Subject: bench machine that mixes taste samples, ten a year

We fit out sensory laboratories. A food research client wants a bench dispenser that mixes a drinkable sample from six liquid flavour stocks, following a recipe sent from a computer or phone. We expect to take ten a year.

A sample is 20 ml, of which 12 ml is drinking water that an assistant may add by hand. The machine must give up to 2.5 ml of any one stock, set in steps of 0.01 ml and repeating within 0.05 ml. All six stocks should be in the cup within 15 s. The thicker ones need about 1 bar to push them through a line. No taste may carry over into the next cup. Whatever the liquid touches must be food-safe, and either washable or cheap to replace. Visitors should see the liquids at work.

The stocks come in flat 100 ml glass flasks, 53 x 30 mm and 132 mm high with their 22 mm screw caps. The cups are 60 ml paper ones, 52 mm across and 55 mm high. Each tasting booth has a 12 V, 36 W adapter with a 5.5 x 2.1 mm plug and a USB Micro-B lead.

The machine stands free on a dry indoor bench, in a space 300 mm wide, 320 mm deep and 650 mm high. One person carries it between booths, so please keep it under 5 kg without liquid. It needs a hand-operated stop for all motion. If the dosing of one stock fails, our technician should be able to change that unit on site with hand tools and leave the other five in place.

We are aiming at 1,400 euros a machine, with no tooling charge. We understand that you have machining, sheet metal, welding, laser cutting and printing in house, and moulders, foundries, extruders, board assemblers and the usual stockists within reach.

**Design reasoning**

**What a dose asks for**

1. The hard case is 2.5 ml of a thick stock against 1 bar, drawn and delivered within 15 s while the other five channels run too. A blocked line is the overload case: the drive has to stall without breaking anything.

**Six small pumps, not one**

2. One pump with a selector valve would handle the stocks in turn. At 0.59 ml/s, 8 ml drawn and delivered takes 27 s, which is too slow, and the stocks would share a wet path. So each stock has its own pump.

3. A peristaltic pump delivers in pulses. With 3 mm hose and three rollers on a 20 mm circle, each pulse is 7.07 mm² x 63 mm / 3 = 0.15 ml, three times the permitted error. Syringes deliver in proportion to travel.

4. I choose the 3 ml disposable syringe. Its 8.7 mm bore has 59.4 mm², so 1 bar pushes back with 5.9 N. A syringe of 12 mm bore would give 11.3 N. Two check valves and a Y connector per syringe switch between flask and cup without a driven valve.

**Liquid below, electricity above**

5. The six drives stand 35 mm apart and take 210 mm. Even on end, the 170 x 100 mm control board beside them would make 310 mm, and the booth allows 300. So I stack three tiers: flasks under a deck, syringes above it, electronics on top. A leak then runs away from motors and boards.

6. The deck's underside is at 162 mm. The flasks reach 134.5 mm in their tray, which leaves 27.5 mm for the hoses.

7. Deck and upright are clear acrylic, 8 and 6 mm thick, so that the liquids can be seen. The deck weighs about 0.62 kg; the same plate in steel would weigh 4.1 kg and use up most of the 5 kg. Legs of 30 mm aluminium profile need only sawing, tapping and anodising.

**Twenty newtons at the nut**

8. Seal friction, taken as 5 N, and 5.9 N of pressure make 11 N at the plunger. The plunger is 14 mm from the screw and the slider is 14 mm high. With friction of 0.2 on the rods, the nut needs 11 x (1 + 2 x 0.2 x 14/14) = 15.4 N. I rate the drive at 20 N and 10 mm/s.

9. An M2 x 0.4 screw forms the motor's shaft. Its 4.2° lead angle locks itself, so no brake is needed. With fresh grease it takes about 0.176 mN m per newton:
   - Working load: 15.4 x 0.176 = 2.7 mN m. I estimate 3.5 with old grease and 4.3 dry.
   - Motor: a 20 x 18 mm can-stack stepper, specified for 5 mN m at 500 steps/s. It stalls at 5 / 0.176 = 28 N.
   - Motor bearings: specified for 50 N.
   - Screw: buckles at about 100 N with 70 mm free (π² x 200,000 x 0.25 / 70²).
   - Frame wing under each motor screw: 14 N x 5.5 mm on a 6 x 1.3 mm section, 46 MPa against a yield of about 140.

10. A step of 18° moves the piston 0.02 mm, or 0.0012 ml. Geared motors would add parts and backlash without a need.

11. The acetal slider runs on two hardened 2 mm rods in 2.07 mm bores. The close fit lets the rods take the plunger's moment before the nut cocks on its screw. A bent steel frame holds rods and motor. Catalogue slides would do the same, but six of them work against the price.

12. A steel vane breaks a light beam at each end of 51.1 mm of travel, and hard stops lie 1.2 mm beyond. If the counted steps run out before the lower beam, the dose is void.

**A syringe that snaps in**

13. Each printed cradle grips its barrel with sprung jaws, and two hooks hold the flange down. A clip on the slider holds the thumb disc with 0.2 mm of play. Total lost motion is estimated at 0.55 mm; it is found by weighing and added to each stroke.

**The last millilitres wash the path**

14. Six outlet hoses end in one funnel. The hand-fed water goes in last, through a rose with twelve 0.6 mm jets: 4 ml/s through 3.4 mm² is 1.2 m/s. It washes the stocks' film into the cup that it belongs to. The funnel unscrews downward for washing.

15. Hoses push onto barbs without clips. At a stall the pressure is at most 20 N / 59.4 mm² = 3.4 bar. Silicone of 70 Shore A should press on the barb with about 4.7 bar.

**Power, leads and the stop**

16. Six motors take 6 x 2 x 0.3² x 15 = 16 W. Their leads run up through the open case floor to plugs on the board, and no lead crosses a moving joint. A rocker on top cuts the motor supply. Pressed straight down between the feet, it can't tip the machine, but a hurried hand also pushes sideways.

**Making ten without tooling**

- Acrylic panels: laser-cut and annealed. The deck's slots accept sheet up to 7 mm thick.
- Cradles, bridges, hose guide and tray: printed PETG. Sixty cradles a year don't pay for a mould. The cradle is printed on its back, so its jaws bend along the layers.
- Plunger clips: printed resin, for the fine slot.
- Slide frames: laser-cut and bent; then 0.2 mm is milled off the motor's seat to square it.
- Vanes: laser-cut and bent.
- Sliders: milled acetal, all bores in one set-up.
- Nuts, bushes, feet, funnel and rose: turned.
- Legs: sawn, tapped and anodised. Boards: etched and soldered.
- Bought: motors with screws, rods, syringes, valves, connectors, hose, driver and controller modules, flasks, fasteners.

**Assembly and service**

1. Join deck, legs, feet and hose guide; add upright and gussets.
2. Build each slide: bush, bridges, slider with nut, rods, clip and vane, then motor.
3. Screw each slide to its cradle, the cradles to the carrier, and the carrier to the upright.
4. Fit brackets, cemented case, board and leads. Trim each motor's current against a force gauge, then fit the front.
5. Add flasks, syringes, hoses and funnel. Prime, and calibrate by weighing.

To change one channel, take off the case front and its syringe, unplug it, lift its sensor lead out of the slit sleeve that all six share, and undo two screws through windows in the upright. It drops 8 mm and comes out forward. The spare brings its own syringe and driver.

**Check against the brief**

The model that follows lacks the changes called for below against tipping, for cups between walls and for carrying; all three hold up its release.

- Six stocks, 20 ml sample: met, 8 ml from six strokes of up to 3.0 ml each, and 12 ml by hand.
- 2.5 ml of one stock: met, 3.0 ml a stroke.
- Steps of 0.01 ml: met, 0.0012 ml.
- Repeat within 0.05 ml: to be tested.
- 15 s: the strokes take 2 x 42.6 mm / 10 mm/s = 8.5 s, and with thick stocks 42.6 / 5 + 42.6 / 10 = 12.8 s. The outlet should pass 4.4 ml/s of water against 3.6 supplied. Thick stocks drain more slowly, by their weight alone, so 15 s isn't shown for them: the outlet's 3 mm bore must be worked out from their viscosity, which the client has yet to tell us, and then timed.
- 1 bar: met by calculation when dosing; the motor's torque is to be proved on every unit. When drawing, the air can't push with more than 1 bar, so thick stocks must be drawn more slowly, at 5 mm/s, where they need about 0.5 bar, and more through the longer inlet hoses called for below; to be tested with these.
- Carry-over: to be tested.
- Food-safe: hoses and nozzle are ordered in food grade; for syringes, valves, connectors, filling spout and acetal it is to be confirmed. Washable or cheap to replace: funnel and rose come out for washing; syringes, hoses, valves and connectors are stock parts to be replaced, at prices still to be quoted.
- Visible liquids: met, in clear flasks and in clear barrels open to the front.
- Flasks and cups: met; the nozzle ends 48 mm above the cup's rim.
- Adapter: met, 21 W at most by estimate. USB and radio: met in hardware, by the Pico W module; the software that takes the recipe is still to be written.
- Space: met for the machine as it stands, though not for changing cups between walls: 247.5 mm wide over the tray and about 251 over the USB plug, 280 deep, 553 high over the rocker, with 97 mm left above it for the adapter's plug.
- Under 5 kg: estimated at 3.8 to 4.2 kg; to be weighed. Carried by one person: not yet in one go, since the tray stands loose and lifting the machine draws the hoses out of the flasks. It needs a fixing for the tray and a handhold.
- Stop: met in what it does, not yet in where it sits.
- One unit changed on site: to be tested. Four screws of the case front and two of the unit make six, all for a 2 mm hexagon key, and the other five units stay. A bare unit would also need its motor trimmed against a force gauge and its channel calibrated by weighing. So each spare comes with its syringe and plug-in driver, trimmed and calibrated together at the works, and with its stroke correction for the technician to enter. The shared sleeve is slit lengthwise, to let one sensor lead out.
- 1,400 euros: not costed; parts and labour must be priced before release. Printing, laser cutting, disposable syringes and motors without gears serve it. No tooling: met.

Weak spots that I accept, save where a change is named:

- The machine is tall and light. Tray and flasks stand on the bench, so the feet carry only about 3.4 kg. At the top, 3.4 x 9.81 x 115.5 / 548 = 7 N sideways lifts two feet, so leads must lie where nobody catches them. Both sockets must come down behind the upright's foot, high enough for a spill to pass beneath, and the stop, sealed, to the deck's front, where it takes 3.4 x 9.81 x 115.5 / 170 = 23 N. Still to be worked out are the sockets' seat, an extension from the controller's USB port, a sealed switch that suits the 8 mm deck, and a dry way for the leads between case and deck. The machine stands the 10° tilt of IEC 61010-1: even with all its weight at the top, it would tip only at atan(115.5 / 548) = 11.9°.
- Dry screws leave a torque reserve of only 1.16, so they need regreasing, at an interval that an endurance run must set.
- Softer hose could leak at a stall, so only 70 Shore A may be fitted.
- In long rinsing the controller pauses the motors to cool.
- The tray closes the front, so cups go in from the side or back, and the tray itself slides out sideways. If the space has walls on both sides, the machine must be drawn forward for this. The tray must therefore stand behind the cup, which then goes in between the front legs; the inlet hoses have to be relaid under the deck, longer by the 130 mm or so that the tray moves, and refilling still needs the pull forward. Still to be worked out is how six hoses pass the funnel in the 27.5 mm between caps and deck without kinking.

design.py (build123d, millimetres) builds the pieces and their assembly, and ends with product, the parts list, where each made piece names the folder of its shop programs. Its other words: bodies: what moves as one, the first standing still; joins: how the copies of a body hold; joints: a tree, each at 0 in the pose drawn; stops: copies that meet at the end of a range; couples: gears, screws, belts and cables; cables: drawn only; order: each copy with the way it comes from, and how far; show: about six seconds of the product at work; beside: lies by the product; yearly: how many are made in a year; spec: the ratings, loads, sizes and flows of such a product; drives: what moves each axis; tools: tool points with their payload. Part 1 of 2:

FILE: design.py
"""Six-channel taste replication dispenser: six stepper-driven syringes dose flavour stocks into one cup."""

import math

from build123d import *


# ---------------------------------------------------------------- stand
FOOT_D, FOOT_H, FOOT_RIM, FOOT_CONE, FOOT_NECK = 24, 12, 4, 9, 12
STUD_L, STUD_RELIEF, STUD_ROOT = 16, 2.5, 6.2  # M8 stud and its thread relief
LEG, LEG_L, LEG_R, LEG_INSET = 30, 150, 2, 18  # T-slot profile 30 x 30, slot 8
SLOT_W, SLOT_LIP, SLOT_IN, SLOT_DEPTH, LEG_CORE = 8.2, 2.2, 16.5, 9, 6.8
LEG_TAP = 22
DECK_W, DECK_D, DECK_T = 245, 280, 8
DECK_UNDER = FOOT_H + LEG_L
DECK_TOP = DECK_UNDER + DECK_T
LEG_AT = [(sx * (DECK_W / 2 - LEG_INSET), sy * (DECK_D / 2 - LEG_INSET)) for sy in (-1, 1) for sx in (-1, 1)]
CHANNELS, PITCH = 6, 35
CHANNEL_X = [PITCH * (i - (CHANNELS - 1) / 2) for i in range(CHANNELS)]
HOSE_HOLE_D, HOSE_HOLE_Y = 18, -50

PANEL_T = 6
UPRIGHT_H, UPRIGHT_FACE = 380, 16
UPRIGHT_BACK = UPRIGHT_FACE + PANEL_T
TENON_W, TENON_X, TENON_PLAY, TENON_LEAD = 55, 57.5, 0.5, 1
SHEET_OVER = 1  # cast sheet may be so much thicker than its name: the gussets fix the upright's face, and the slots give way behind
GUSSET, GUSSET_TIP, GUSSET_X = 55, 2, 118
GUSSET_FOOT_SCREWS, GUSSET_BACK_SCREW = (8, 27), 32  # from the upright's face; above the deck
BRACKET_X, BRACKET_REACH, BRACKET_DROP, BRACKET_LIP = 110, 62, 50, 10
BRACKET_SCREWS = (11, 25)  # below the shelf
EDGE_TAP, EDGE_DRILL = 11, 13  # M3 in the edge of a panel

# ---------------------------------------------------------------- threads and screws
TAP_DRILL = {2: 1.6, 3: 2.5, 8: 6.8}
CLEARANCE = {2: 2.2, 2.2: 2.4, 3: 3.4, 8: 9}
SUNK_HEAD = {2: 4.48, 8: 17.92}  # ISO 10642
KEY = {2: 1.3, 3: 2, 8: 5}
WASHER_D, WASHER_T = 7, 0.5  # captive on every M3 screw that bears on a panel or board
INSERT_D, INSERT_L = 4, 4
TAPPER, TAPPER_PILOT, TAPPER_SEAT = 2.2, 1.7, 4.8
FIT = 0.3  # play on each side of what sits in a printed or laser-cut opening
LEAD_IN = 0.3

# ---------------------------------------------------------------- one channel
# Sizes from the syringe's axis, and upward from the foot of the cradle.
BANK_Z = 272
UP, DOWN = 50, 3.5
CRADLE_W, CRADLE_H, CRADLE_FRONT, CRADLE_BACK = PITCH - 0.4, 153, -3, UPRIGHT_FACE - PANEL_T
CRADLE_INSERTS, INSERT_HOLE, HEAD_WINDOW = ((12.5, 48), (-12.5, 143)), 5.5, 8
CARRIER_SCREW_X, CARRIER_SCREW_Z = 99, (11, 85)
CARRIER_SCREWS = [(sx * CARRIER_SCREW_X, z) for z in CARRIER_SCREW_Z for sx in (-1, 1)]
TIP_ROOM = 2  # in the cradles, for the tips of the carrier's screws when the sheets are thin
RUN_W, RUN_FLOOR, RUN_Z = 16.6, 8.3, 44  # the trough that slider and clip run in
# Two pairs of spring jaws, one at the foot and one under the flange, press the barrel against the back of its groove.
# A jaw (12 N/mm) stays sprung by 0.2, and gives 0.9 at 1.1 % strain to let the barrel pass; each pair holds it with 8.5 N
MOUTH, JAW_T, JAW_L, JAW_CATCH = 8.6, 2, 17, 3
CATCH_FROM, CATCH_Y, INNER_SLIT, OUTER_SLIT = -0.8, -2.6, 1, 1.3

BARREL_D, BORE, BARREL_L = 10.4, 8.7, 65  # 3 ml syringe to ISO 7886
FLANGE_Z, FLANGE_W, FLANGE_D, FLANGE_T = 37.5, 20, 11.5, 1.5
LUER_D, LUER_L, LUER_BORE, NOSE_L = 4, 7.5, 2, 1.5  # male Luer slip, 6 % taper, ISO 80369-7
TIP_Z = FLANGE_Z + FLANGE_T - BARREL_L - NOSE_L - LUER_L
THUMB_Z, THUMB_D, THUMB_T, RIB_W, RIB_T = 52, 12, 1.5, 8, 1
PISTON_Z, PISTON_L = -21, 5.5
MM_PER_ML = 1000 / (math.pi * BORE**2 / 4)
THUMB_PLAY = 0.2  # of the thumb disc in its slot; the controller takes it up at each reversal
# Two spring hooks hold the flange down on its land, so that the barrel doesn't lift when the piston draws
HOOK_T, HOOK_L, HOOK_SLIT, HOOK_PRELOAD = 1.4, 11, 0.7, 0.25
# Each slot holds on a narrow land and opens before and behind it, so that a syringe finds its way in, and tilts 10 degrees on its way out.
LAND, FLARE = 1, 1
HOOK_Z = FLANGE_Z + FLANGE_T - HOOK_PRELOAD + FLARE  # underside of the hooks' arms

SCREW_Y, LEAD_D, LEAD = -14, 2, 0.4  # the lead screw's axis
FRAME_Z, FRAME_L, FRAME_W, FRAME_T = 59, 85, 14, 1.5
FRAME_FACE, FRAME_FOOT, FRAME_HEAD = -9, 3.5, 7.5  # from the lead screw: outer face, ends of the two flanges
SEAT_SKIM = 0.2  # milled off the head after bending, so that the motor stands square to the rods within 0.1 degree
WAIST_W, WAIST_FROM, WAIST_TO = 11.5, 10, 28
FRAME_SCREW_X = 3.5
BEND_WINDOW = 3.5  # width of the slot in the middle of each bend, over the half next to its flange
# The rods slip into the frame, and are shut in between the bush's flange and the motor.
# The slider runs closely on them, so that they take the plunger's moment before the nut cocks on the screw
ROD_D, ROD_X, ROD_SEAT, ROD_RUN, ROD_FLOAT = 2, 5, 2.03, 2.07, 0.3
ROD_L = FRAME_L - ROD_FLOAT
MOTOR_D, MOTOR_H, PILOT_D = 20, 18, 5
EAR_X, EAR_W, EAR_T = 12.5, 6, 0.8  # the motor's flange, and the frame's wings under it
# The motor's ball bearings take the thrust both ways. The bush only steadies the screw's tip, which floats 0.2 each way in it.
JOURNAL_D, JOURNAL_L, SHOULDER_GAP = 1.4, 4.5, 0.5
BUSH_SEAT, BUSH_D, BUSH_L, BUSH_BORE, BUSH_RIM_D, BUSH_RIM = 3.2, 3.23, 2.2, 1.8, 11, 0.8
NUT_SEAT, NUT_D, NUT_L, NUT_RIM_D, NUT_RIM = 4.6, 4.68, 3.7, 6.4, 0.8  # knurled; short, so that it follows the tilt of the slider
SLIDER_W, SLIDER_H, SLIDER_FRONT, SLIDER_BACK, SLIDER_R = 15, 14, -18, 4, 1.5
SLIDER_Z = FRAME_Z + FRAME_T + DOWN
LEDGE_Z = SLIDER_Z + SLIDER_H + UP
CLIP_FRONT, CLIP_BACK, CLIP_JAW, CLIP_LIP, CLIP_NUT_Z = -6, 7.5, 2.5, 5, 6.3  # captive nut and lip
NUT_POCKET_W, NUT_POCKET_H = 5.9, 2.8
CLIP_HOLE = 3.2  # ISO 273 fine, in slider, vane and clip: their screw's shank locates them sideways
# White resin lets infrared through, so the vane that breaks the light beams is of steel, clamped between clip and slider
VANE_Y, VANE_T, VANE_H, VANE_TIP = -9.5, 0.5, 3, -10.8
# Its plate lies 0.5 inside the slider's sides, and passes trough and light barrier by 1.3; screw, rods and bridges let it stray by 0.4.
VANE_OUT, VANE_IN, VANE_HEEL = 0.5 - SLIDER_W / 2, -4.5, -6.6  # edges of its arm, and of its finger beside the thumb disc's way
VANE_HAUNCH, VANE_ROOM = 1, 1.1  # between arm and finger; beyond the finger's tip, in the lower bridge
PEG_AT, PEG_D, PEG_HOLE = (5, -4), 1.6, 1.8  # on the clip, to keep the vane from turning
CLIP_TOP = SLIDER_Z - VANE_T - THUMB_Z

BRIDGE_W, BRIDGE_T, POST_W, POST_END = 27, 3, 5, 2
POST_X = (BRIDGE_W - POST_W) / 2
BRIDGES = {"lower": (79.5, 14), "upper": (125, 10)}  # middle, height
POST_SCREW_SEAT = 8

PCB_T = 1.6
OVERRUN = 1.2  # from where the vane breaks a light beam to the stop
HOME = OVERRUN - DOWN
SENSOR_Z = (THUMB_Z + HOME, THUMB_Z + VANE_H + UP - OVERRUN)
LIMIT_X, LIMIT_H, LIMIT_FRONT, LIMIT_BACK, LIMIT_SCREW_Y = -15.3, 24, -18, 5, 1.5
BARRIER_W, BARRIER_T, BARRIER_H, BARRIER_GAP, BARRIER_FLOOR = 6.4, 4.2, 5.4, 3, 1.8  # Omron EE-SX1106
LIMIT_PAD_Y, LIMIT_PAD_Z, LIMIT_PAD_PITCH = -13, 9.5, 2

# ---------------------------------------------------------------- case and control board
# Back and walls are one cemented box, which stays on the upright with all the wiring; only the front comes off.
CASE_W, CASE_H, CASE_Z, CASE_T, CASE_FRONT = 220, 120, 428, 3, -31
WALL_BACK = UPRIGHT_FACE - CASE_T
WALL_D = WALL_BACK - CASE_FRONT - CASE_T
INNER_W = CASE_W - 2 * CASE_T
CASE_MID = CASE_Z + CASE_H / 2
FINGER, END_FINGER, BACK_FINGER, FINGER_PLAY = 30, 15, 12, 0.4
FINGER_X, FINGER_Z = 50, 30
LIP_FINGER = BRACKET_LIP + 1  # fills the notch by which the front passes a bracket's lip
# The front stands on the floor by its two lower blocks, and is screwed down there. Everywhere else it has play, so that it prises no cemented joint:
# the upper screws clamp a sleeve each onto their blocks, and the sleeves stand loose in the top.
COVER_PLAY, COVER_LIFT = 0.3, 0.5  # to each side; above and below the notches, and over the upper blocks
BLOCK_X = 2 * PITCH  # between two channels, where a driver reaches up to it
BLOCK_L, BLOCK_H, BLOCK_SCREW, BLOCK_LEAD = 11, 8, 6, 1.5  # from the front's inner face; its screw; its lead-in
TAB_H, TAB_PLAY = 4, (0.6, 0.2)  # each block is cemented into a slot of the front: play across the sheet, and between its cut edges
BLOCK_Y = CASE_FRONT + CASE_T + BLOCK_SCREW
SLEEVE_OD, SLEEVE_L, SCREW_SLOT = 5, 4, 1  # the screws pass floor and top in slots, so much longer than wide
MOTOR_VENT_W, MOTOR_GAP = 19, 1  # each motor stands up through the floor with this gap all round; behind it pass its warm air and the channel's plugs
# Both leads plug in at the top and hang free. 7 N sideways there lift two feet, so they must lie where nobody catches them.
JACK_X, JACK_Y, JACK_THREAD = 98, -15, 8
USB_WINDOW = (10, 16)
# The motors' stop switch faces up over the middle of the four feet: a finger presses it straight down, which can't tip the machine.
ROCKER_X, ROCKER_Y, ROCKER_CUT = 18, -12, (19.2, 12.9)

BOARD_W, BOARD_H, BOARD_X, BOARD_Z, BOARD_INSET = 170, 100, -20, 493, 5
SPACER_L, SPACER_AF, SPACER_STUD, SPACER_TAP = 6, 5.5, 8, 5
BOARD_FACE = WALL_BACK - SPACER_L - PCB_T
BOARD_HOLES = [(sx * (BOARD_W / 2 - BOARD_INSET), sy * (BOARD_H / 2 - BOARD_INSET)) for sy in (-1, 1) for sx in (-1, 1)]
PICO_AT, PICO_L, PICO_W, PICO_ROWS, HEADER_H = (-59, 19), 51, 21, 17.78, 2.5  # its socket lies 4 behind the wall's outer face
DRIVER_AT = [(-55 + 20 * k, -10) for k in range(4)] + [(-55 + 20 * k, -33) for k in range(2)]
DRIVER_W, DRIVER_L, DRIVER_ROWS, DRIVER_RISE, DRIVER_CHIP = 15.2, 20.3, 12.7, 11, 1
MOTOR_PLUG_AT = [(-15 + 15 * k, -42) for k in range(CHANNELS)]
SENSOR_PLUG_AT = [(-38 + 11.5 * k, 42) for k in range(CHANNELS)]
POWER_PLUG_AT = [(78, 21), (78, 33), (-78, -28)]  # from the jack; out to the stop switch; from there into the drivers' rail
XH4, XH2, PH4 = (12.4, 5.8, 7, 10), (7.4, 5.8, 7, 10), (9.9, 4.5, 6, 8)  # JST: long, wide, socket's and plug's height
PLUG_GRIP, CORE_D = 0.08, 0.9

# ---------------------------------------------------------------- liquid path
# The hoses hold without clips, so they must be of the hard grade (shear modulus 1.8 MPa). Stretched by 30 %, they press on a barb with 4.7 bar,
# and on the Luer tip with 5 to 6, where a friction of 0.2 holds 8 N. A stalled motor makes 2.8 to 3.3 bar, which push the hose off the tip with 4 N.
HOSE_D, HOSE_BORE, HOSE_SHORE, BARB_D, BARB_L, PASSAGE = 5, 3, 70, 3.9, 7, 2
BARB_CONE, BARB_TIP = 3, HOSE_BORE - 0.2
LINK_R, LINK_BEND, HOSE_EASE = 15, 30, 10
Y_ARM, Y_SPREAD = 11, 50
VALVE_D, VALVE_HALF = 16, 12
GUIDE_L, GUIDE_W, GUIDE_T, GUIDE_SCREW_X, GUIDE_HOLE = 70, 29, 6, 28, 5
# Seven holes in the floor of the guide's dish grip a hose each, the rinse hose in the middle; a groove under it vents the funnel
GUIDE_FLOOR, DISH_D, GRIP_D, VENT_W, VENT_H = 3, 25, 4.7, 4, 1
# The funnel screws up into the deck by hand, M24 x 1, until its flange seats under the deck, and comes out downward for washing.
# 1 N m draws it up with 180 N: 0.8 MPa on the flange, 1 in the five turns of thread, 1.9 in the relief, and nothing on the hose guide.
# Its heights count down from the deck's top; its rim stays so far under the guide that a thin sheet leaves a gap too
FUNNEL_D, FUNNEL_BORE, COLLAR_D, COLLAR_PITCH, RIM_GAP = 22, 19, 24, 1, 1
COLLAR_LEAD, COLLAR_RELIEF = 0.7, 1.5  # at the two ends of the thread
SEAT_D, SEAT_T, SEAT_EDGE = 30, 3, 0.4  # the flange
FUNNEL_BARREL, FUNNEL_CONE, FUNNEL_L, FUNNEL_NECK = 25, 48, 55, 6
SPIGOT_D, SPIGOT_BARB, SPIGOT_TIP, SPIGOT_CONE = 4.5, 5.1, 4.2, 3
# Six syringes give 3.6 ml/s; the outlet passes 4.4 with only the sump full, so the hose ends stay dry.
FUNNEL_STRAIGHT, FUNNEL_SUMP, SUMP_D, OUTLET_D = 22, 33, 11, 3
NOZZLE_L, NOZZLE_D, NOZZLE_TIP = 19, 6.5, 4
BUNDLE_R, BUNDLE_Z, BUNDLE_DROP = 6.2, DECK_TOP + GUIDE_FLOOR, 22
# The sample's 12 ml of water go in last, in about 3 s, from a hand syringe whose Luer tip is pushed into the rinse hose at the front.
# A rose in the middle of the bundle throws them out at 1.2 m/s in two rows of six jets: the upper row onto the hose ends, from which the water
# follows each stock's own track, the lower onto the wall over the cone. So the stocks' film goes into its own cup, and water stays in the outlet.
RINSE_AT, RINSE_RISE, RINSE_SAG = (4, -34, 202), 30, (8, -3, 190)  # the hose's mouth, its slope, and the point that it bends toward
ROSE_L, ROSE_SHANK, ROSE_BORE, ROSE_DEPTH = 7, 3.4, 1.8, 5
JET_D, JET_ROWS, JET_AIM = 0.6, ((2, 0), (4, 30)), 0.5  # each row's depth under the hose, and its turn; the upper one over the hose ends
RINSE_DROP = BUNDLE_DROP - JET_ROWS[0][0] - JET_AIM
TRAY_L, TRAY_W, TRAY_H, TRAY_FLOOR, TRAY_X, TRAY_Y = 230, 73, 28, 3, -10, -63
POCKET_EDGE = 1  # chamfer round each pocket's mouth
TRAY_SKEW = 45  # it is drawn as it is printed, across the bed's diagonal
FLASK_PITCH, FLASK_T, FLASK_W, FLASK_R, FLASK_WALL, FLASK_PLAY = 37, 30, 53, 12, 1.6, 1
FLASK_H, FLASK_SHOULDER, NECK_Z, NECK_D, NECK_THREAD = 130, 80, 108, 19, 22
CAP_D, CAP_H, CAP_ROOF, CAP_HOLE = 25, 17, 1.5, 7
POCKET_X = [FLASK_PITCH * (i - (CHANNELS - 1) / 2) for i in range(CHANNELS)]
DIP_FROM, DIP_TO = 134, 9
SPOUT_AT = (-61, -97)
CUP_AT = (0, 2)
# How the hoses of each channel lie: turn of the syringe hose, of the Y, of the outlet and the inlet link,
# place in the guide; then the points that the outlet and the inlet hose sag toward.
PLUMBING = [
    (-46, 96, -65, -171, 150, (-9, 9, 203), (-92, -59, 158)),
    (-51, 71, 143, 151, 210, (-9, -3, 183), (-56, -58, 151)),
    (-71, 133, 166, -177, 270, (0, -6, 176), (-15, -51, 163)),
    (-62, 174, 110, -158, 330, (6, -3, 177), (25, -49, 179)),
    (-138, -123, 112, 118, 30, (6, 8, 185), (52, -52, 169)),
    (-132, -80, 22, -156, 90, (1, 12, 213), (86, -58, 161)),
]

ON = (Align.CENTER, Align.CENTER, Align.MIN)
UNDER = (Align.CENTER, Align.CENTER, Align.MAX)
CUT = Mode.SUBTRACT
FACING = Rot(90, 0, 0)  # z toward the viewer, y up
BEHIND = Rot(-90, 0, 0)  # z toward the back
BELOW = Rot(180, 0, 0)
SIDEWAYS = Plane(origin=(0, 0, 0), x_dir=(0, -1, 0), z_dir=(-1, 0, 0)).location  # x toward the viewer, y up
INWARD = Plane.YZ.location  # x toward the back, y up


# ================================================================ shared features
def half_section(*points):
    """A profile of (radius, height) points, to be revolved about Z."""
    with BuildSketch(Plane.XZ) as sketch:
        Polygon(*points, align=None)
    return sketch.sketch


def block(x, y, z):
    """A box between two x, two y and two z."""
    return Solid.make_box(x[1] - x[0], y[1] - y[0], z[1] - z[0], Plane((x[0], y[0], z[0])))


def tapped_hole(d, thread, depth):
    """A blind tapped hole down from the origin, with the point of its drill."""
    core = TAP_DRILL[d] / 2
    with BuildPart() as hole:
        revolve(half_section((0, 0), (d / 2, 0), (d / 2, -thread), (core, -thread), (core, -depth), (0, -depth - 0.6 * core)))
    return hole.part


def barb(tip, shank=HOSE_BORE):
    """Outline of a hose barb that ends at this height, from its root outward."""
    return [(shank / 2, tip - BARB_L), (shank / 2, tip - BARB_CONE), (BARB_D / 2, tip - BARB_CONE), (BARB_TIP / 2, tip)]


# ================================================================ stand
def make_foot():
    with BuildPart() as foot:
        top = FOOT_H + STUD_L
        revolve(half_section(
            (0, 0), (FOOT_D / 2 - 1, 0), (FOOT_D / 2, 1), (FOOT_D / 2, FOOT_RIM), (FOOT_NECK / 2, FOOT_CONE), (FOOT_NECK / 2, FOOT_H),
            (STUD_ROOT / 2, FOOT_H), (STUD_ROOT / 2, FOOT_H + STUD_RELIEF), (4, FOOT_H + STUD_RELIEF), (4, top - 1), (3, top), (0, top)))
    return foot.part


def leg_section():
    with BuildSketch() as section:
        RectangleRounded(LEG, LEG, LEG_R)
        lip, floor = LEG / 2 - SLOT_LIP, LEG / 2 - SLOT_DEPTH
        slant = (SLOT_IN - SLOT_W) / 2
        side = [(LEG / 2, SLOT_W / 2), (lip, SLOT_W / 2), (lip, SLOT_IN / 2), (floor + slant, SLOT_IN / 2), (floor, SLOT_W / 2)]
        with PolarLocations(0, 4):
            Polygon(*side, *[(x, -y) for x, y in reversed(side)], align=None, mode=CUT)
        Circle(LEG_CORE / 2, mode=CUT)
    return section.sketch


def make_leg():
    with BuildPart() as leg:
        extrude(leg_section(), LEG_L)
        with Locations((0, 0, 0), (0, 0, LEG_L)):
            Hole(8 / 2, LEG_TAP)  # M8
    return leg.part


DECK_SCREWS = [(sx * GUSSET_X, UPRIGHT_FACE - reach) for sx in (-1, 1) for reach in GUSSET_FOOT_SCREWS]
GUIDE_SCREWS = [(sx * GUIDE_SCREW_X, 0) for sx in (-1, 1)]


def make_deck():
    with BuildPart() as deck:
        with BuildSketch():
            RectangleRounded(DECK_W, DECK_D, 1)
            with Locations(*[(x, HOSE_HOLE_Y) for x in CHANNEL_X]):
                Circle(HOSE_HOLE_D / 2, mode=CUT)
            with Locations(*[(sx * TENON_X, UPRIGHT_FACE + (PANEL_T + SHEET_OVER) / 2) for sx in (-1, 1)]):
                RectangleRounded(TENON_W + TENON_PLAY, PANEL_T + SHEET_OVER + TENON_PLAY, 0.5, mode=CUT)
        extrude(amount=DECK_T)
        Hole(COLLAR_D / 2)  # M24 x 1
        # Plain screws, dry, at 2 N m: 1200 N, and 8 MPa round the cone in the annealed acrylic. A leg lifts off at 75 N on its foot; pushed at the deck, the machine slides at 20.
        with Locations(*[(x, y, DECK_T) for x, y in LEG_AT]):
            CounterSinkHole(CLEARANCE[8] / 2, SUNK_HEAD[8] / 2, counter_sink_angle=90)
        with Locations(*DECK_SCREWS, *GUIDE_SCREWS):
            Hole(CLEARANCE[3] / 2)
    return deck.part


# Places on the upright: across, and above the bench
UPRIGHT_SCREWS = {
    "gusset": [(sx * GUSSET_X, DECK_TOP + GUSSET_BACK_SCREW) for sx in (-1, 1)],
    "bracket": [(sx * BRACKET_X, CASE_Z - drop) for sx in (-1, 1) for drop in BRACKET_SCREWS],
    "carrier": [(x, BANK_Z + z) for x, z in CARRIER_SCREWS],
}
BOARD_SCREWS = [(BOARD_X + x, BOARD_Z + z) for x, z in BOARD_HOLES]
CRADLE_SCREWS = [(x + dx, z) for x in CHANNEL_X for dx, z in CRADLE_INSERTS]


def make_upright():
    with BuildPart() as upright:
        with BuildSketch() as outline:
            Rectangle(DECK_W, UPRIGHT_H, align=(Align.CENTER, Align.MIN))
            fillet(outline.vertices().group_by(Axis.Y)[-1], 1)
            with Locations(*[(sx * TENON_X, 0) for sx in (-1, 1)]):
                Rectangle(TENON_W, DECK_T, align=(Align.CENTER, Align.MAX))
            chamfer(outline.vertices().group_by(Axis.Y)[0], TENON_LEAD)
        extrude(amount=PANEL_T)
        with Locations(*[(x, z - DECK_TOP) for places in UPRIGHT_SCREWS.values() for x, z in places]):
            Hole(CLEARANCE[3] / 2)
        with Locations(*[(x, z - DECK_TOP) for x, z in BOARD_SCREWS]):
            Hole(3 / 2)  # M3
        # each channel unscrews from behind
        with Locations(*[(x, BANK_Z + z - DECK_TOP) for x, z in CRADLE_SCREWS]):
            Hole(HEAD_WINDOW / 2)
    return upright.part


def make_gusset():
    with BuildPart() as gusset:
        with BuildSketch():
            Polygon((0, 0), (GUSSET, 0), (GUSSET, GUSSET_TIP), (GUSSET_TIP, GUSSET), (0, GUSSET), align=None)
        extrude(amount=PANEL_T)
        with Locations(*[Pos(x, 0, PANEL_T / 2) * Rot(90, 0, 0) for x in GUSSET_FOOT_SCREWS], Pos(0, GUSSET_BACK_SCREW, PANEL_T / 2) * Rot(0, -90, 0)):
            add(tapped_hole(3, EDGE_TAP, EDGE_DRILL), mode=CUT)
    return gusset.part


def make_case_bracket():
    with BuildPart() as bracket:
        shelf = BRACKET_REACH - BRACKET_LIP
        with BuildSketch():
            Polygon((0, 0), (0, -BRACKET_DROP), (GUSSET_TIP, -BRACKET_DROP), (BRACKET_REACH, 0), (BRACKET_REACH, BRACKET_LIP),
                    (shelf, BRACKET_LIP), (shelf, 0), align=None)
        extrude(amount=PANEL_T)
        with Locations(*[Pos(0, -drop, PANEL_T / 2) * Rot(0, -90, 0) for drop in BRACKET_SCREWS]):
            add(tapped_hole(3, EDGE_TAP, EDGE_DRILL), mode=CUT)
    return bracket.part


def make_carrier():
    with BuildPart() as carrier:
        with BuildSketch():
            RectangleRounded(CHANNELS * PITCH, CRADLE_H, 1, align=(Align.CENTER, Align.MIN))
        extrude(amount=PANEL_T)
        with Locations(*CRADLE_SCREWS):
            Hole(CLEARANCE[3] / 2)
        with Locations(*CARRIER_SCREWS):
            Hole(3 / 2)  # M3
    return carrier.part


# ================================================================ case
def case_face(fingers, wide, across=0, up=0):
    """Outline of the back or the front, notched for the fingers of the walls; `fingers` are the places of those of top and floor.
    `across` and `up` are the play each way of a face that isn't cemented."""
    with BuildSketch() as face:
        Rectangle(CASE_W, CASE_H)
        with Locations(*[(x, sz * CASE_H / 2) for x in fingers for sz in (-1, 1)]):
            Rectangle(wide + FINGER_PLAY + 2 * across, 2 * (CASE_T + up), mode=CUT)
        with GridLocations(CASE_W, 2 * FINGER_Z, 2, 2):
            Rectangle(2 * (CASE_T + across), FINGER + FINGER_PLAY + 2 * up, mode=CUT)
    return face.sketch


FRONT_FINGERS, BACK_FINGERS = (-FINGER_X, FINGER_X), (-BLOCK_X, 0, BLOCK_X)
COVER_SCREWS = [(sx * BLOCK_X, BLOCK_Y) for sx in (-1, 1)]
BLOCK_SEATS = [(CASE_Z + CASE_T, 1), (CASE_Z + CASE_H - CASE_T - COVER_LIFT, -1)]  # height of the lower and the upper blocks' seat, and the way inward


def make_case_back():
    with BuildPart() as back:
        extrude(case_face(BACK_FINGERS, BACK_FINGER), CASE_T)
        with Locations(*[(x, z - CASE_MID) for x, z in BOARD_SCREWS]):
            Hole(CLEARANCE[3] / 2)
    return back.part


def make_case_front():
    with BuildPart() as front:
        with BuildSketch():
            add(case_face(FRONT_FINGERS, FINGER, COVER_PLAY, COVER_LIFT))
            with Locations(*[(sx * CASE_W / 2, -CASE_H / 2) for sx in (-1, 1)]):
                Rectangle(2 * (CASE_T + FINGER_PLAY), 2 * (LIP_FINGER + COVER_LIFT), mode=CUT)
            with Locations(*[(x, z + way * (BLOCK_H - TAB_H / 2) - CASE_MID) for x, _ in COVER_SCREWS for z, way in BLOCK_SEATS]):
                Rectangle(DECK_T + TAB_PLAY[0], TAB_H + TAB_PLAY[1], mode=CUT)
        extrude(amount=CASE_T)
    return front.part


def case_shelf(slot):
    """Outline of the top and the floor, with slots so wide for the front's screws; the inner face of the back lies on the X axis."""
    with BuildSketch() as shelf:
        with Locations((0, -WALL_D / 2)):
            Rectangle(INNER_W, WALL_D)
            Rectangle(CASE_W, END_FINGER)
        with Locations(*[(x, -WALL_D - CASE_T / 2) for x in FRONT_FINGERS]):
            Rectangle(FINGER, CASE_T)
        with Locations(*[(x, CASE_T / 2) for x in BACK_FINGERS]):
            Rectangle(BACK_FINGER, CASE_T)
        with Locations(*[(x, y - WALL_BACK) for x, y in COVER_SCREWS]):
            SlotCenterToCenter(SCREW_SLOT, slot, mode=CUT)
    return shelf.sketch


def make_case_top():
    with BuildPart() as top:
        with BuildSketch():
            add(case_shelf(SLEEVE_OD + 2 * FIT))
            with Locations((ROCKER_X, ROCKER_Y - WALL_BACK)):
                RectangleRounded(*ROCKER_CUT, 0.3, mode=CUT)
        extrude(amount=CASE_T)
        with Locations((JACK_X, JACK_Y - WALL_BACK)):
            Hole(JACK_THREAD / 2 + 0.2)
    return top.part


def make_case_floor():
    with BuildPart() as floor:
        with BuildSketch():
            add(case_shelf(CLEARANCE[3]))
            with Locations(*[(x, 0) for x in CHANNEL_X]):
                Rectangle(MOTOR_VENT_W, 2 * (WALL_BACK - SCREW_Y), mode=CUT)
            with Locations(*[(x, SCREW_Y - WALL_BACK) for x in CHANNEL_X]):
                Circle(MOTOR_D / 2 + MOTOR_GAP, mode=CUT)
        extrude(amount=CASE_T)
    return floor.part


def case_side():
    """Outline of a side wall; the inner face of the back lies on the Y axis."""
    with BuildSketch() as side:
        Rectangle(WALL_D, CASE_H, align=(Align.MIN, Align.CENTER))
        with Locations(*[(x, sz * FINGER_Z) for x in (-CASE_T / 2, WALL_D + CASE_T / 2) for sz in (-1, 1)]):
            Rectangle(CASE_T, FINGER)
        with Locations((WALL_D, -CASE_H / 2)):
            Rectangle(CASE_T, LIP_FINGER, align=(Align.MIN, Align.MIN))
        with Locations(*[(WALL_D / 2, sz * (CASE_H - CASE_T) / 2) for sz in (-1, 1)]):
            Rectangle(END_FINGER + FINGER_PLAY, CASE_T, mode=CUT)
    return side.sketch


def make_case_left():
    with BuildPart() as left:
        with BuildSketch():
            add(case_side())
            with Locations((WALL_BACK - BOARD_FACE + HEADER_H + 2.5, BOARD_Z + PICO_AT[1] - CASE_MID)):
                RectangleRounded(*USB_WINDOW, 1, mode=CUT)
        extrude(amount=CASE_T)
    return left.part


def make_case_right():
    with BuildPart() as right:
        extrude(case_side(), CASE_T)
    return right.part


def make_corner_block():
    with BuildPart() as corner:
        with BuildSketch() as side:
            Rectangle(BLOCK_L, BLOCK_H, align=(Align.MIN, Align.MIN))
            chamfer(side.vertices().group_by(Axis.X)[-1].sort_by(Axis.Y)[0], BLOCK_LEAD)
            with Locations((0, BLOCK_H)):
                Rectangle(CASE_T, TAB_H, align=(Align.MAX, Align.MAX))
        extrude(amount=DECK_T)
        with Locations(Pos(BLOCK_SCREW, 0, DECK_T / 2) * FACING):
            Hole(3 / 2)  # M3
    return corner.part


# ================================================================ syringe drive
def flared_slot(wide, low, high, front, back):
    """A slot across Z, open to the front: a land on the syringe's axis, from which it widens both ways."""
    face = [(front, FLARE), (-LAND / 2, 0), (LAND / 2, 0), (back, FLARE)]
    with BuildPart() as slot:
        with BuildSketch(Plane.YZ):
            Polygon(*[(y, low - more) for y, more in face], *[(y, high + more) for y, more in reversed(face)], align=None)
        extrude(amount=wide / 2, both=True)
    return slot.part


def make_cradle():
    with BuildPart() as cradle:
        front, half = CRADLE_FRONT, CRADLE_W / 2
        add(block((-half, half), (front, CRADLE_BACK), (0, CRADLE_H)))
        # groove for the barrel, which lies against its back
        side = BARREL_D / 2 + FIT
        add(block((-side, side), (front, BARREL_D / 2), (0, RUN_Z)), mode=CUT)
        # slits free the jaws, which bend along the printed layers, from a common root half way up
        for low, high, catch_z in ((0, JAW_L, 0), (FLANGE_Z - JAW_L, HOOK_Z, FLANGE_Z - JAW_CATCH)):
            for x, wide in ((side - INNER_SLIT / 2, INNER_SLIT), (side + JAW_T + OUTER_SLIT / 2, OUTER_SLIT)):
                with Locations(*[(sx * x, 0, low) for sx in (-1, 1)]):
                    Box(wide, 2 * CRADLE_BACK, high - low, align=ON, mode=CUT)
            with BuildSketch(Plane.XY.offset(catch_z)):
                catch = Polygon((side, CATCH_FROM), (MOUTH / 2, CATCH_Y), (MOUTH / 2 + 0.1, front + 0.1), (side, front), align=None)
                mirror(catch, Plane.YZ)
            extrude(amount=JAW_CATCH)
        # slot for the flange, which also frees the tips of the upper jaws
        add(flared_slot(FLANGE_W + 2 * FIT, FLANGE_Z, FLANGE_Z + FLANGE_T - HOOK_PRELOAD, front, FLANGE_D / 2 + FIT), mode=CUT)
        with Locations(*[(sx * (side + JAW_T / 2), FLANGE_D / 2, FLANGE_Z - FLARE) for sx in (-1, 1)]):
            Box(JAW_T, CRADLE_BACK, HOOK_Z - FLANGE_Z + FLARE, align=(Align.CENTER, Align.MIN, Align.MIN), mode=CUT)
        # slits inside and outside free the hooks: a leg beside the flange, and an arm over it that presses above the jaw's tip
        end, root, top = FLANGE_W / 2 + FIT, HOOK_Z - HOOK_L, HOOK_Z + HOOK_T
        inner, outer = end + HOOK_SLIT, end + HOOK_SLIT + HOOK_T
        with BuildSketch(Plane.XZ):
            Polygon((side + JAW_T, FLANGE_Z), (end, FLANGE_Z), (end, root), (inner, root), (inner, HOOK_Z), (side + JAW_T, HOOK_Z), align=None)
            Polygon((outer, root), (outer + OUTER_SLIT, root), (outer + OUTER_SLIT, top + OUTER_SLIT), (side - INNER_SLIT, top + OUTER_SLIT),
                    (side - INNER_SLIT, HOOK_Z), (side, HOOK_Z), (side, top), (outer, top), align=None)
            mirror(about=Plane.YZ)
        extrude(amount=CRADLE_BACK, both=True, mode=CUT)
        # trough for slider and clip; its end is the upper stop, notched for the clip's screw
        add(block((-RUN_W / 2, RUN_W / 2), (front, RUN_FLOOR), (RUN_Z, LEDGE_Z)), mode=CUT)
        add(block((-3.5, 3.5), (front, 3.5), (LEDGE_Z, LEDGE_Z + 4)), mode=CUT)
        # pockets and screws for the posts of the bridges
        for z, high in BRIDGES.values():
            with Locations(*[(sx * POST_X, POST_END, z) for sx in (-1, 1)]):
                Box(POST_W + 2 * FIT, POST_END - front, high + 2 * FIT, align=(Align.CENTER, Align.MAX, Align.CENTER), mode=CUT)
            add(block((-POST_X, POST_X), (front, POST_END), (z - high / 2 - FIT, min(z + high / 2 + FIT, LEDGE_Z))), mode=CUT)
            with Locations(*[Pos(sx * POST_X, CRADLE_BACK, z) * BEHIND for sx in (-1, 1)]):
                CounterBoreHole(CLEARANCE[TAPPER] / 2, TAPPER_SEAT / 2, CRADLE_BACK - POST_SCREW_SEAT)
        # slots and screws for the limit boards
        for z in SENSOR_Z:
            add(block((LIMIT_X - 0.4, LIMIT_X + PCB_T), (front, LIMIT_BACK + FIT), (z - LIMIT_H / 2 - FIT, z + LIMIT_H / 2 + FIT)), mode=CUT)
            with Locations(Pos(-half, LIMIT_SCREW_Y, z) * Rot(0, -90, 0)):
                Hole(TAPPER_SEAT / 2, half + LIMIT_X)
                Hole(TAPPER_PILOT / 2, half)
        with Locations(*[Pos(x, CRADLE_BACK, z) * BEHIND for x, z in CRADLE_INSERTS]):
            Hole(INSERT_D / 2, INSERT_HOLE)
        with Locations(*[Pos(sx * (CARRIER_SCREW_X - CHANNEL_X[-1]), CRADLE_BACK, z) * BEHIND for z in CARRIER_SCREW_Z for sx in (-1, 1)]):
            Hole(CLEARANCE[3] / 2, TIP_ROOM)
    return cradle.part


def bridge(high, vane_notch):
    """A U that holds the slide frame by its waist, clear of the cradle."""
    seat = SCREW_Y + FRAME_FACE
    with BuildPart() as u:
        with BuildSketch() as plan:
            with Locations((0, POST_END)):
                Rectangle(BRIDGE_W, POST_END - seat + BRIDGE_T, align=(Align.CENTER, Align.MAX))
                Rectangle(BRIDGE_W - 2 * POST_W, POST_END - seat - 1, align=(Align.CENTER, Align.MAX), mode=CUT)
                Rectangle(WAIST_W + 2 * FIT, POST_END - seat, align=(Align.CENTER, Align.MAX), mode=CUT)
            chamfer(plan.vertices().group_by(Axis.Y)[-1], 0.4)
            if vane_notch:
                with Locations((VANE_TIP - VANE_ROOM, VANE_Y)):
                    Rectangle(POST_W, BARRIER_GAP, align=(Align.MIN, Align.CENTER), mode=CUT)
        extrude(amount=high / 2, both=True)
        with Locations(*[Pos(sx * FRAME_SCREW_X, seat - BRIDGE_T, 0) * FACING for sx in (-1, 1)]):
            CounterSinkHole(CLEARANCE[2] / 2, SUNK_HEAD[2] / 2, BRIDGE_T + 1, 90)
        with Locations(*[Pos(sx * POST_X, POST_END, 0) * BEHIND for sx in (-1, 1)]):
            Hole(TAPPER_PILOT / 2, 8)
    return u.part


def make_lower_bridge():
    return bridge(BRIDGES["lower"][1], vane_notch=True)


def make_upper_bridge():
    return bridge(BRIDGES["upper"][1], vane_notch=False)


FRAME_SCREWS = [(sx * FRAME_SCREW_X, z - FRAME_Z) for z, _ in BRIDGES.values() for sx in (-1, 1)]
FRAME_FOOT_HOLES = [(0, BUSH_SEAT), (-ROD_X, ROD_SEAT), (ROD_X, ROD_SEAT)]  # place along X, diameter
FRAME_HEAD_HOLES = [(0, PILOT_D), (-ROD_X, ROD_SEAT), (ROD_X, ROD_SEAT)]


def make_slide_frame():
    with BuildPart() as frame:
        inner, top = FRAME_FACE + FRAME_T, FRAME_L + SEAT_SKIM
        with BuildSketch(Plane.YZ) as side:
            Polygon((FRAME_FACE, 0), (FRAME_FOOT, 0), (FRAME_FOOT, FRAME_T), (inner, FRAME_T), (inner, top - FRAME_T),
                    (FRAME_HEAD, top - FRAME_T), (FRAME_HEAD, top), (FRAME_FACE, top), align=None)
            fillet(side.vertices().group_by(Axis.X)[1], FRAME_T)
            fillet(side.vertices().group_by(Axis.X)[0], 2 * FRAME_T)
        extrude(amount=FRAME_W / 2, both=True)
        with BuildSketch(Plane.XY.offset(top)):
            SlotCenterToCenter(2 * EAR_X, EAR_W)
        extrude(amount=-FRAME_T)
        split(bisect_by=Plane.XY.offset(FRAME_L), keep=Keep.BOTTOM)
        with BuildSketch(Plane.YZ):
            bend = 2 * FRAME_T
            for face, centre in ((0, bend), (top, top - bend)):
                Polygon((FRAME_FACE + bend, centre), (FRAME_FACE + bend, 2 * face - centre), (FRAME_FACE - bend, 2 * face - centre), align=None)
        extrude(amount=BEND_WINDOW / 2, both=True, mode=CUT)
        with Locations((0, 0, FRAME_L / 2)):
            with Locations(*[(sx * FRAME_W / 2, FRAME_FACE, sz * (FRAME_L - WAIST_FROM - WAIST_TO) / 2) for sx in (-1, 1) for sz in (-1, 1)]):
                Box(FRAME_W - WAIST_W, 4 * FRAME_T, WAIST_TO - WAIST_FROM, mode=CUT)
        with Locations(*[Pos(x, FRAME_FACE, z) * FACING for x, z in FRAME_SCREWS], *[Pos(sx * EAR_X, 0, FRAME_L) for sx in (-1, 1)]):
            Hole(2 / 2, FRAME_T)  # M2
        # each seat has its lead-in on the outside
        for face, holes in ((BELOW, FRAME_FOOT_HOLES), (Pos(0, 0, FRAME_L), FRAME_HEAD_HOLES)):
            for x, d in holes:
                with Locations(face * Pos(x, 0, 0)):
                    CounterSinkHole(d / 2, d / 2 + LEAD_IN, FRAME_T, 90)
    return frame.part


SLIDER_HOLES = [(0, 0, NUT_SEAT), (-ROD_X, 0, ROD_RUN), (ROD_X, 0, ROD_RUN), (0, -SCREW_Y, CLIP_HOLE)]


def make_slider():
    with BuildPart() as slider:
        with BuildSketch():
            with Locations((0, (SLIDER_FRONT + SLIDER_BACK) / 2 - SCREW_Y)):
                RectangleRounded(SLIDER_W, SLIDER_BACK - SLIDER_FRONT, SLIDER_R)
        extrude(amount=SLIDER_H)
        for x, y, d in SLIDER_HOLES:
            with Locations((x, y, SLIDER_H)):
                CounterSinkHole(d / 2, d / 2 + LEAD_IN, counter_sink_angle=90)
    return slider.part


def make_drive_nut():
    with BuildPart() as nut:
        revolve(half_section((0, NUT_RIM), (NUT_RIM_D / 2, NUT_RIM), (NUT_RIM_D / 2, 0), (NUT_D / 2, 0), (NUT_D / 2, LEAD_IN - NUT_L),
                             (NUT_D / 2 - LEAD_IN, -NUT_L), (0, -NUT_L)))
        Hole(LEAD_D / 2)  # M2
    return nut.part


def make_end_bush():
    with BuildPart() as bush:
        revolve(half_section((0, BUSH_RIM), (BUSH_RIM_D / 2, BUSH_RIM), (BUSH_RIM_D / 2, 0), (BUSH_D / 2, 0), (BUSH_D / 2, LEAD_IN - BUSH_L),
                             (BUSH_D / 2 - LEAD_IN, -BUSH_L), (0, -BUSH_L)))
        Hole(BUSH_BORE / 2)
    return bush.part


def open_seat(wide, low, high):
    """A round seat on the syringe's axis that runs out at the clip's front."""
    with BuildPart() as seat:
        with BuildSketch(Plane.XY.offset(low)):
            Circle(wide / 2)
            Rectangle(wide, -CLIP_FRONT, align=(Align.CENTER, Align.MAX))
        extrude(amount=high - low)
    return seat.part


def make_plunger_clip():
    half = SLIDER_W / 2
    with BuildPart() as clip:
        add(block((-half, half), (CLIP_FRONT, CLIP_BACK), (-CLIP_JAW, CLIP_TOP)))
        add(block((-half, half), (SLIDER_BACK + 0.1, CLIP_BACK), (CLIP_TOP, CLIP_TOP + CLIP_LIP)))
        with Locations((*PEG_AT, CLIP_TOP)):
            Cylinder(PEG_D / 2, VANE_T - 0.1, align=ON)
        # T-slot for the thumb disc and the plunger's ribs, open to the front
        add(open_seat(THUMB_D + 2 * FIT, -FLARE, THUMB_T + THUMB_PLAY + FLARE)
            & flared_slot(SLIDER_W, 0, THUMB_T + THUMB_PLAY, CLIP_FRONT, THUMB_D / 2 + 2 * FIT), mode=CUT)
        add(open_seat(RIB_W + 2 * FIT, -CLIP_JAW, 0), mode=CUT)
        with BuildSketch(Plane.XY.offset(CLIP_NUT_Z)):
            RegularPolygon(NUT_POCKET_W / 2, 6, major_radius=False, rotation=30)
            Rectangle(NUT_POCKET_W, CLIP_BACK, align=(Align.CENTER, Align.MIN))
        extrude(amount=NUT_POCKET_H, mode=CUT)
        with Locations((0, 0, CLIP_TOP)):
            Hole(CLIP_HOLE / 2, CLIP_TOP - CLIP_NUT_Z + 2)
    return clip.part


VANE_BEND = VANE_Y + 1.5 * VANE_T  # where the flat of the arm ends


def vane_plate():
    """The part of the vane that lies on the clip, as far as the bend."""
    with BuildSketch() as plate:
        Polygon((VANE_OUT, VANE_BEND), (VANE_IN, VANE_BEND), (VANE_IN, CLIP_FRONT), (-VANE_OUT, CLIP_FRONT), (-VANE_OUT, SLIDER_BACK),
                (VANE_OUT, SLIDER_BACK), align=None)
        Circle(CLIP_HOLE / 2, mode=CUT)
        with Locations(PEG_AT):
            Circle(PEG_HOLE / 2, mode=CUT)
    return plate.sketch


def vane_finger():
    """The part that hangs from the bend, which ends on the X axis."""
    low = VANE_T - CLIP_TOP
    top, knee = low + VANE_H, low + THUMB_T + FLARE
    with BuildSketch() as finger:
        Polygon((VANE_OUT, 0), (VANE_OUT, top + VANE_HAUNCH), (VANE_OUT - VANE_HAUNCH, top), (VANE_TIP, top), (VANE_TIP, low),
                (VANE_HEEL, low), (VANE_HEEL, knee), (VANE_IN, knee + VANE_IN - VANE_HEEL), (VANE_IN, 0), align=None)
    return finger.sketch


def make_vane():
    with BuildPart() as vane:
        extrude(vane_plate(), VANE_T)
        with BuildSketch(Plane.YZ.offset(VANE_OUT)):
            with Locations((VANE_BEND, -VANE_T)):
                Circle(2 * VANE_T)
                Circle(VANE_T, mode=CUT)
                Rectangle(2 * VANE_T, 2 * VANE_T, align=(Align.MAX, Align.MIN), mode=Mode.INTERSECT)
        extrude(amount=VANE_IN - VANE_OUT)
        with BuildSketch(Plane(origin=(0, VANE_Y, -VANE_T), x_dir=(1, 0, 0), z_dir=(0, -1, 0))):
            add(vane_finger())
        extrude(amount=VANE_T / 2, both=True)
    return vane.part

def make_limit_board():
    with BuildPart() as board:
        with BuildSketch():
            with Locations(((LIMIT_FRONT + LIMIT_BACK) / 2, 0)):
                RectangleRounded(LIMIT_BACK - LIMIT_FRONT, LIMIT_H, 1)
        extrude(amount=PCB_T)
        with Locations((LIMIT_SCREW_Y, 0)):
            Hole(CLEARANCE[TAPPER] / 2)
    return board.part


def make_control_board():
    with BuildPart() as board:
        with BuildSketch():
            RectangleRounded(BOARD_W, BOARD_H, 2)
        extrude(amount=PCB_T)
        with Locations(*BOARD_HOLES):
            Hole(3.2 / 2)
    return board.part


# ================================================================ outlet and tray
def make_hose_guide():
    with BuildPart() as guide:
        with BuildSketch():
            RectangleRounded(GUIDE_L, GUIDE_W, 1)
        extrude(amount=GUIDE_T)
        revolve(half_section((0, GUIDE_FLOOR), (FUNNEL_BORE / 2, GUIDE_FLOOR), (DISH_D / 2, GUIDE_T), (0, GUIDE_T)), mode=CUT)
        with Locations((0, 0, GUIDE_FLOOR)):
            with PolarLocations(BUNDLE_R, CHANNELS, start_angle=PLUMBING[0][4]):
                CounterSinkHole(GRIP_D / 2, GRIP_D / 2 + LEAD_IN, counter_sink_angle=90)
            CounterSinkHole(GRIP_D / 2, GRIP_D / 2 + LEAD_IN, counter_sink_angle=90)
        add(block((-VENT_W / 2, VENT_W / 2), (FUNNEL_D / 2 - 1, GUIDE_W / 2), (0, VENT_H)), mode=CUT)
        with Locations(*GUIDE_SCREWS):
            Hole(INSERT_D / 2, GUIDE_HOLE)
    return guide.part


def make_funnel():
    with BuildPart() as funnel:
        point = FUNNEL_SUMP + 0.3 * (SUMP_D - OUTLET_D)
        revolve(half_section(
            (FUNNEL_BORE / 2, -RIM_GAP), (COLLAR_D / 2 - COLLAR_LEAD, -RIM_GAP), (COLLAR_D / 2, -RIM_GAP - COLLAR_LEAD),
            (COLLAR_D / 2, COLLAR_RELIEF - DECK_T), (FUNNEL_D / 2, COLLAR_RELIEF - DECK_T), (FUNNEL_D / 2, -DECK_T),
            (SEAT_D / 2, -DECK_T), (SEAT_D / 2, -DECK_T - SEAT_T), (FUNNEL_D / 2, -DECK_T - SEAT_T), (FUNNEL_D / 2, -FUNNEL_BARREL),
            (FUNNEL_NECK / 2, -FUNNEL_CONE), (SPIGOT_D / 2, -FUNNEL_CONE), (SPIGOT_D / 2, SPIGOT_CONE - FUNNEL_L),
            (SPIGOT_BARB / 2, SPIGOT_CONE - FUNNEL_L), (SPIGOT_TIP / 2, -FUNNEL_L), (OUTLET_D / 2, -FUNNEL_L),
            (OUTLET_D / 2, -point), (SUMP_D / 2, -FUNNEL_SUMP), (FUNNEL_BORE / 2, -FUNNEL_STRAIGHT)))
        chamfer(funnel.edges().filter_by(GeomType.CIRCLE).group_by(SortBy.RADIUS)[-1], SEAT_EDGE)
    return funnel.part


JETS = [Rot(0, 0, turn + 360 * k / CHANNELS) * Pos(HOSE_D / 2, 0, -depth) * Rot(0, 90, 0)
        for depth, turn in JET_ROWS for k in range(CHANNELS)]


def make_rinse_rose():
    with BuildPart() as rose:
        revolve(half_section(
            (ROSE_BORE / 2, BARB_L), *reversed(barb(BARB_L, ROSE_SHANK)), (HOSE_D / 2, 0), (HOSE_D / 2, -ROSE_L), (0, -ROSE_L),
            (0, -ROSE_DEPTH - 0.3 * ROSE_BORE), (ROSE_BORE / 2, -ROSE_DEPTH)))
        with Locations(*JETS):
            Hole(JET_D / 2, HOSE_D / 2 - ROSE_BORE / 4)
    return rose.part


def make_tray():
    bed = Plane.XY.rotated((0, 0, TRAY_SKEW))
    with BuildPart() as tray:
        with BuildSketch(bed):
            RectangleRounded(TRAY_L, TRAY_W, 1)
        extrude(amount=TRAY_H)
        with BuildSketch(bed.offset(TRAY_FLOOR)):
            with Locations(*[(x, 0) for x in POCKET_X]):
                RectangleRounded(FLASK_T + 2 * FLASK_PLAY, FLASK_W + 2 * FLASK_PLAY, FLASK_R - 2)
        extrude(amount=TRAY_H, mode=CUT)
        chamfer([edge for rim in tray.faces().sort_by(Axis.Z)[-1].inner_wires() for edge in rim.edges()], POCKET_EDGE)
    return tray.part


# ================================================================ bought: drive and electrics
SHAFT_D, MAGNET_D, MAGNET_FROM, MAGNET_TO, LEAD_FROM = 2, 11, 2, 15, -1.5
LEAD_TO = BUSH_L + SHOULDER_GAP - FRAME_L
TERMINAL_Y, TERMINAL_FROM, TERMINAL_TOP = MOTOR_D / 2 + 1.5, 10, 15  # at the back, over the cradle's top


def make_stator():
    with BuildPart() as stator:
        Cylinder(MOTOR_D / 2, MOTOR_H, align=ON)
        chamfer(stator.edges().sort_by(Axis.Z)[-1], 0.5)
        with Locations((0, 0, MOTOR_H / 2)):
            Torus(MOTOR_D / 2, 0.25, mode=CUT)  # seam of the two cans
        with BuildSketch():
            SlotCenterToCenter(2 * EAR_X, EAR_W)
        extrude(amount=EAR_T)
        Cylinder(PILOT_D / 2 - 0.02, 1, align=UNDER)
        with Locations((0, 0, MOTOR_H)):
            Cylinder(PILOT_D / 2, 0.8, align=ON)
        add(block((-4, 4), (MOTOR_D / 2 - 1.5, TERMINAL_Y + 1.5), (TERMINAL_FROM, TERMINAL_TOP)))
        revolve(half_section((0, -1), (1.015, -1), (1.015, MAGNET_FROM - 0.1), (2, MAGNET_FROM - 0.1), (2, MAGNET_FROM + 0.9),
                             (MAGNET_D / 2 + 0.25, MAGNET_FROM + 0.9), (MAGNET_D / 2 + 0.25, MAGNET_TO + 0.3), (1.015, MAGNET_TO + 0.3),
                             (1.015, MOTOR_H + 0.05), (0, MOTOR_H + 0.05)), mode=CUT)
        with GridLocations(2 * EAR_X, 0, 2, 1):
            Hole(CLEARANCE[2] / 2)
    return stator.part


def make_rotor():
    with BuildPart() as rotor:
        shaft, tip, end = SHAFT_D / 2, JOURNAL_D / 2, LEAD_TO - JOURNAL_L
        revolve(half_section(
            (0, MOTOR_H), (shaft, MOTOR_H), (shaft, MAGNET_TO), (MAGNET_D / 2, MAGNET_TO), (MAGNET_D / 2, MAGNET_FROM + 1.2), (1.7, MAGNET_FROM + 1.2),
            (1.7, MAGNET_FROM), (shaft, MAGNET_FROM), (LEAD_D / 2, LEAD_TO), (tip, LEAD_TO), (tip, end + LEAD_IN), (tip - LEAD_IN, end), (0, end)))
    return rotor.part


def make_guide_rod():
    with BuildPart() as rod:
        Cylinder(ROD_D / 2, ROD_L, align=ON)
        chamfer(rod.edges().filter_by(GeomType.CIRCLE), LEAD_IN)
    return rod.part


def make_light_barrier():
    with BuildPart() as barrier:
        Box(BARRIER_W, BARRIER_T, BARRIER_H, align=ON)
        with Locations((0, 0, BARRIER_FLOOR)):
            Box(BARRIER_GAP, BARRIER_T, BARRIER_H, align=ON, mode=CUT)
    return barrier.part


def make_controller():
    with BuildPart() as pico:
        with GridLocations(0, PICO_ROWS, 1, 2):
            Box(PICO_L, 2.5, HEADER_H, align=ON)
        with Locations((0, 0, HEADER_H)):
            Box(PICO_L, PICO_W, 1, align=ON)
        with Locations((0, 0, HEADER_H + 1)):
            Box(7, 7, 1, align=ON)
            with Locations((13, 0)):
                Box(10, 12, 1.8, align=ON)  # radio
            with Locations((1.5 - PICO_L / 2, 0)):
                Box(5.6, 8, 2.8, align=ON)
        with Locations((-PICO_L / 2, 0, HEADER_H + 2.4)):
            Box(7, 6.9, 1.85, mode=CUT)  # USB Micro-B receptacle
    return pico.part


def make_driver():
    with BuildPart() as driver:
        with GridLocations(DRIVER_ROWS, 0, 2, 1):
            Box(2.5, DRIVER_L, DRIVER_RISE, align=ON)
        with Locations((0, 0, DRIVER_RISE)):
            Box(DRIVER_W, DRIVER_L, PCB_T, align=ON)
        with Locations((0, 0, DRIVER_RISE + PCB_T)):
            Box(5, 5, DRIVER_CHIP, align=ON)
            with Locations((2, -7.5)):
                Cylinder(1.5, 1.2, align=ON)  # current trimmer
            with GridLocations(DRIVER_ROWS, 2.54, 2, 8):
                Box(0.7, 0.7, 1, align=ON)
    return driver.part


def make_heat_sink():
    with BuildPart() as sink:
        Box(9, 9, 5, align=ON)
        with Locations((0, 0, 1.2)):
            with GridLocations(2, 0, 4, 1):
                Box(1.1, 9, 5, align=ON, mode=CUT)
    return sink.part


def make_socket(long, wide, high, _):
    with BuildPart() as socket:
        Box(long, wide, high, align=ON)
        with Locations((0, 0, 2)):
            Box(long - 1.6, wide - 1.6, high, align=ON, mode=CUT)
            with Locations((0, wide / 2 - 0.5)):
                Box(2, 1, high, align=ON, mode=CUT)  # keyway
    return socket.part


def make_plug(long, wide, high, top):
    with BuildPart() as plug:
        with Locations((0, 0, 2)):
            Box(long - 1.6 + PLUG_GRIP, wide - 1.6 + PLUG_GRIP, top - 2, align=ON)
            with Locations((0, wide / 2 - 0.6)):
                Box(1.8, 1, high - 2, align=ON)  # key
        with Locations((0, 0, top)):
            Box(long, wide - 1.6, 0.8, align=UNDER)
    return plug.part


def make_jack():
    with BuildPart() as jack:
        revolve(half_section((0, -13), (3.25, -13), (3.25, -8), (JACK_THREAD / 2, -8), (JACK_THREAD / 2, 0), (5, 0), (5, 2), (2.85, 2), (2.85, -7),
                             (1, -7), (1, 0.5), (0, 0.5)))  # for a 5.5 x 2.1 plug
    return jack.part


def make_rocker():
    with BuildPart() as rocker:
        Box(19, 12.7, 11, align=UNDER)
        Box(21, 15, 2, align=ON)
        with BuildSketch(Plane.XZ):
            Polygon((-8, 2), (8, 2), (8, 5), (0, 3.2), (-8, 3), align=None)
        extrude(amount=5, both=True)
        with GridLocations(7, 0, 2, 1):
            Box(0.8, 4.8, 17, align=UNDER)
    return rocker.part


def make_usb_plug(long, wide, high, shell):
    with BuildPart() as plug:
        with BuildSketch():
            RectangleRounded(wide, long, 2, align=(Align.CENTER, Align.MIN))
        extrude(amount=high)
        with Locations(Pos(0, long, high / 2) * BEHIND):
            Cone(high / 2 - 0.5, 2.2, 9, align=ON)
            for along_it in (2, 4.5, 7):  # grooves of the strain relief
                with Locations((0, 0, along_it)):
                    Torus(high / 2 - 0.5 + (2.7 - high / 2) * along_it / 9, 0.45, mode=CUT)
        with Locations((0, 0, high / 2)):
            Box(*shell, align=(Align.CENTER, Align.MAX, Align.CENTER))
            Box(shell[0] - 0.8, shell[1], shell[2] - 0.8, align=(Align.CENTER, Align.MAX, Align.CENTER), mode=CUT)
            with Locations(*[(sx * shell[0] / 4, -shell[1] / 2) for sx in (-1, 1)]):  # windows for the socket's latches
                Box(shell[0] / 5, shell[1] / 6, shell[2], mode=CUT)
    return plug.part


# ================================================================ bought: liquid path
BARREL_END = FLANGE_T - BARREL_L
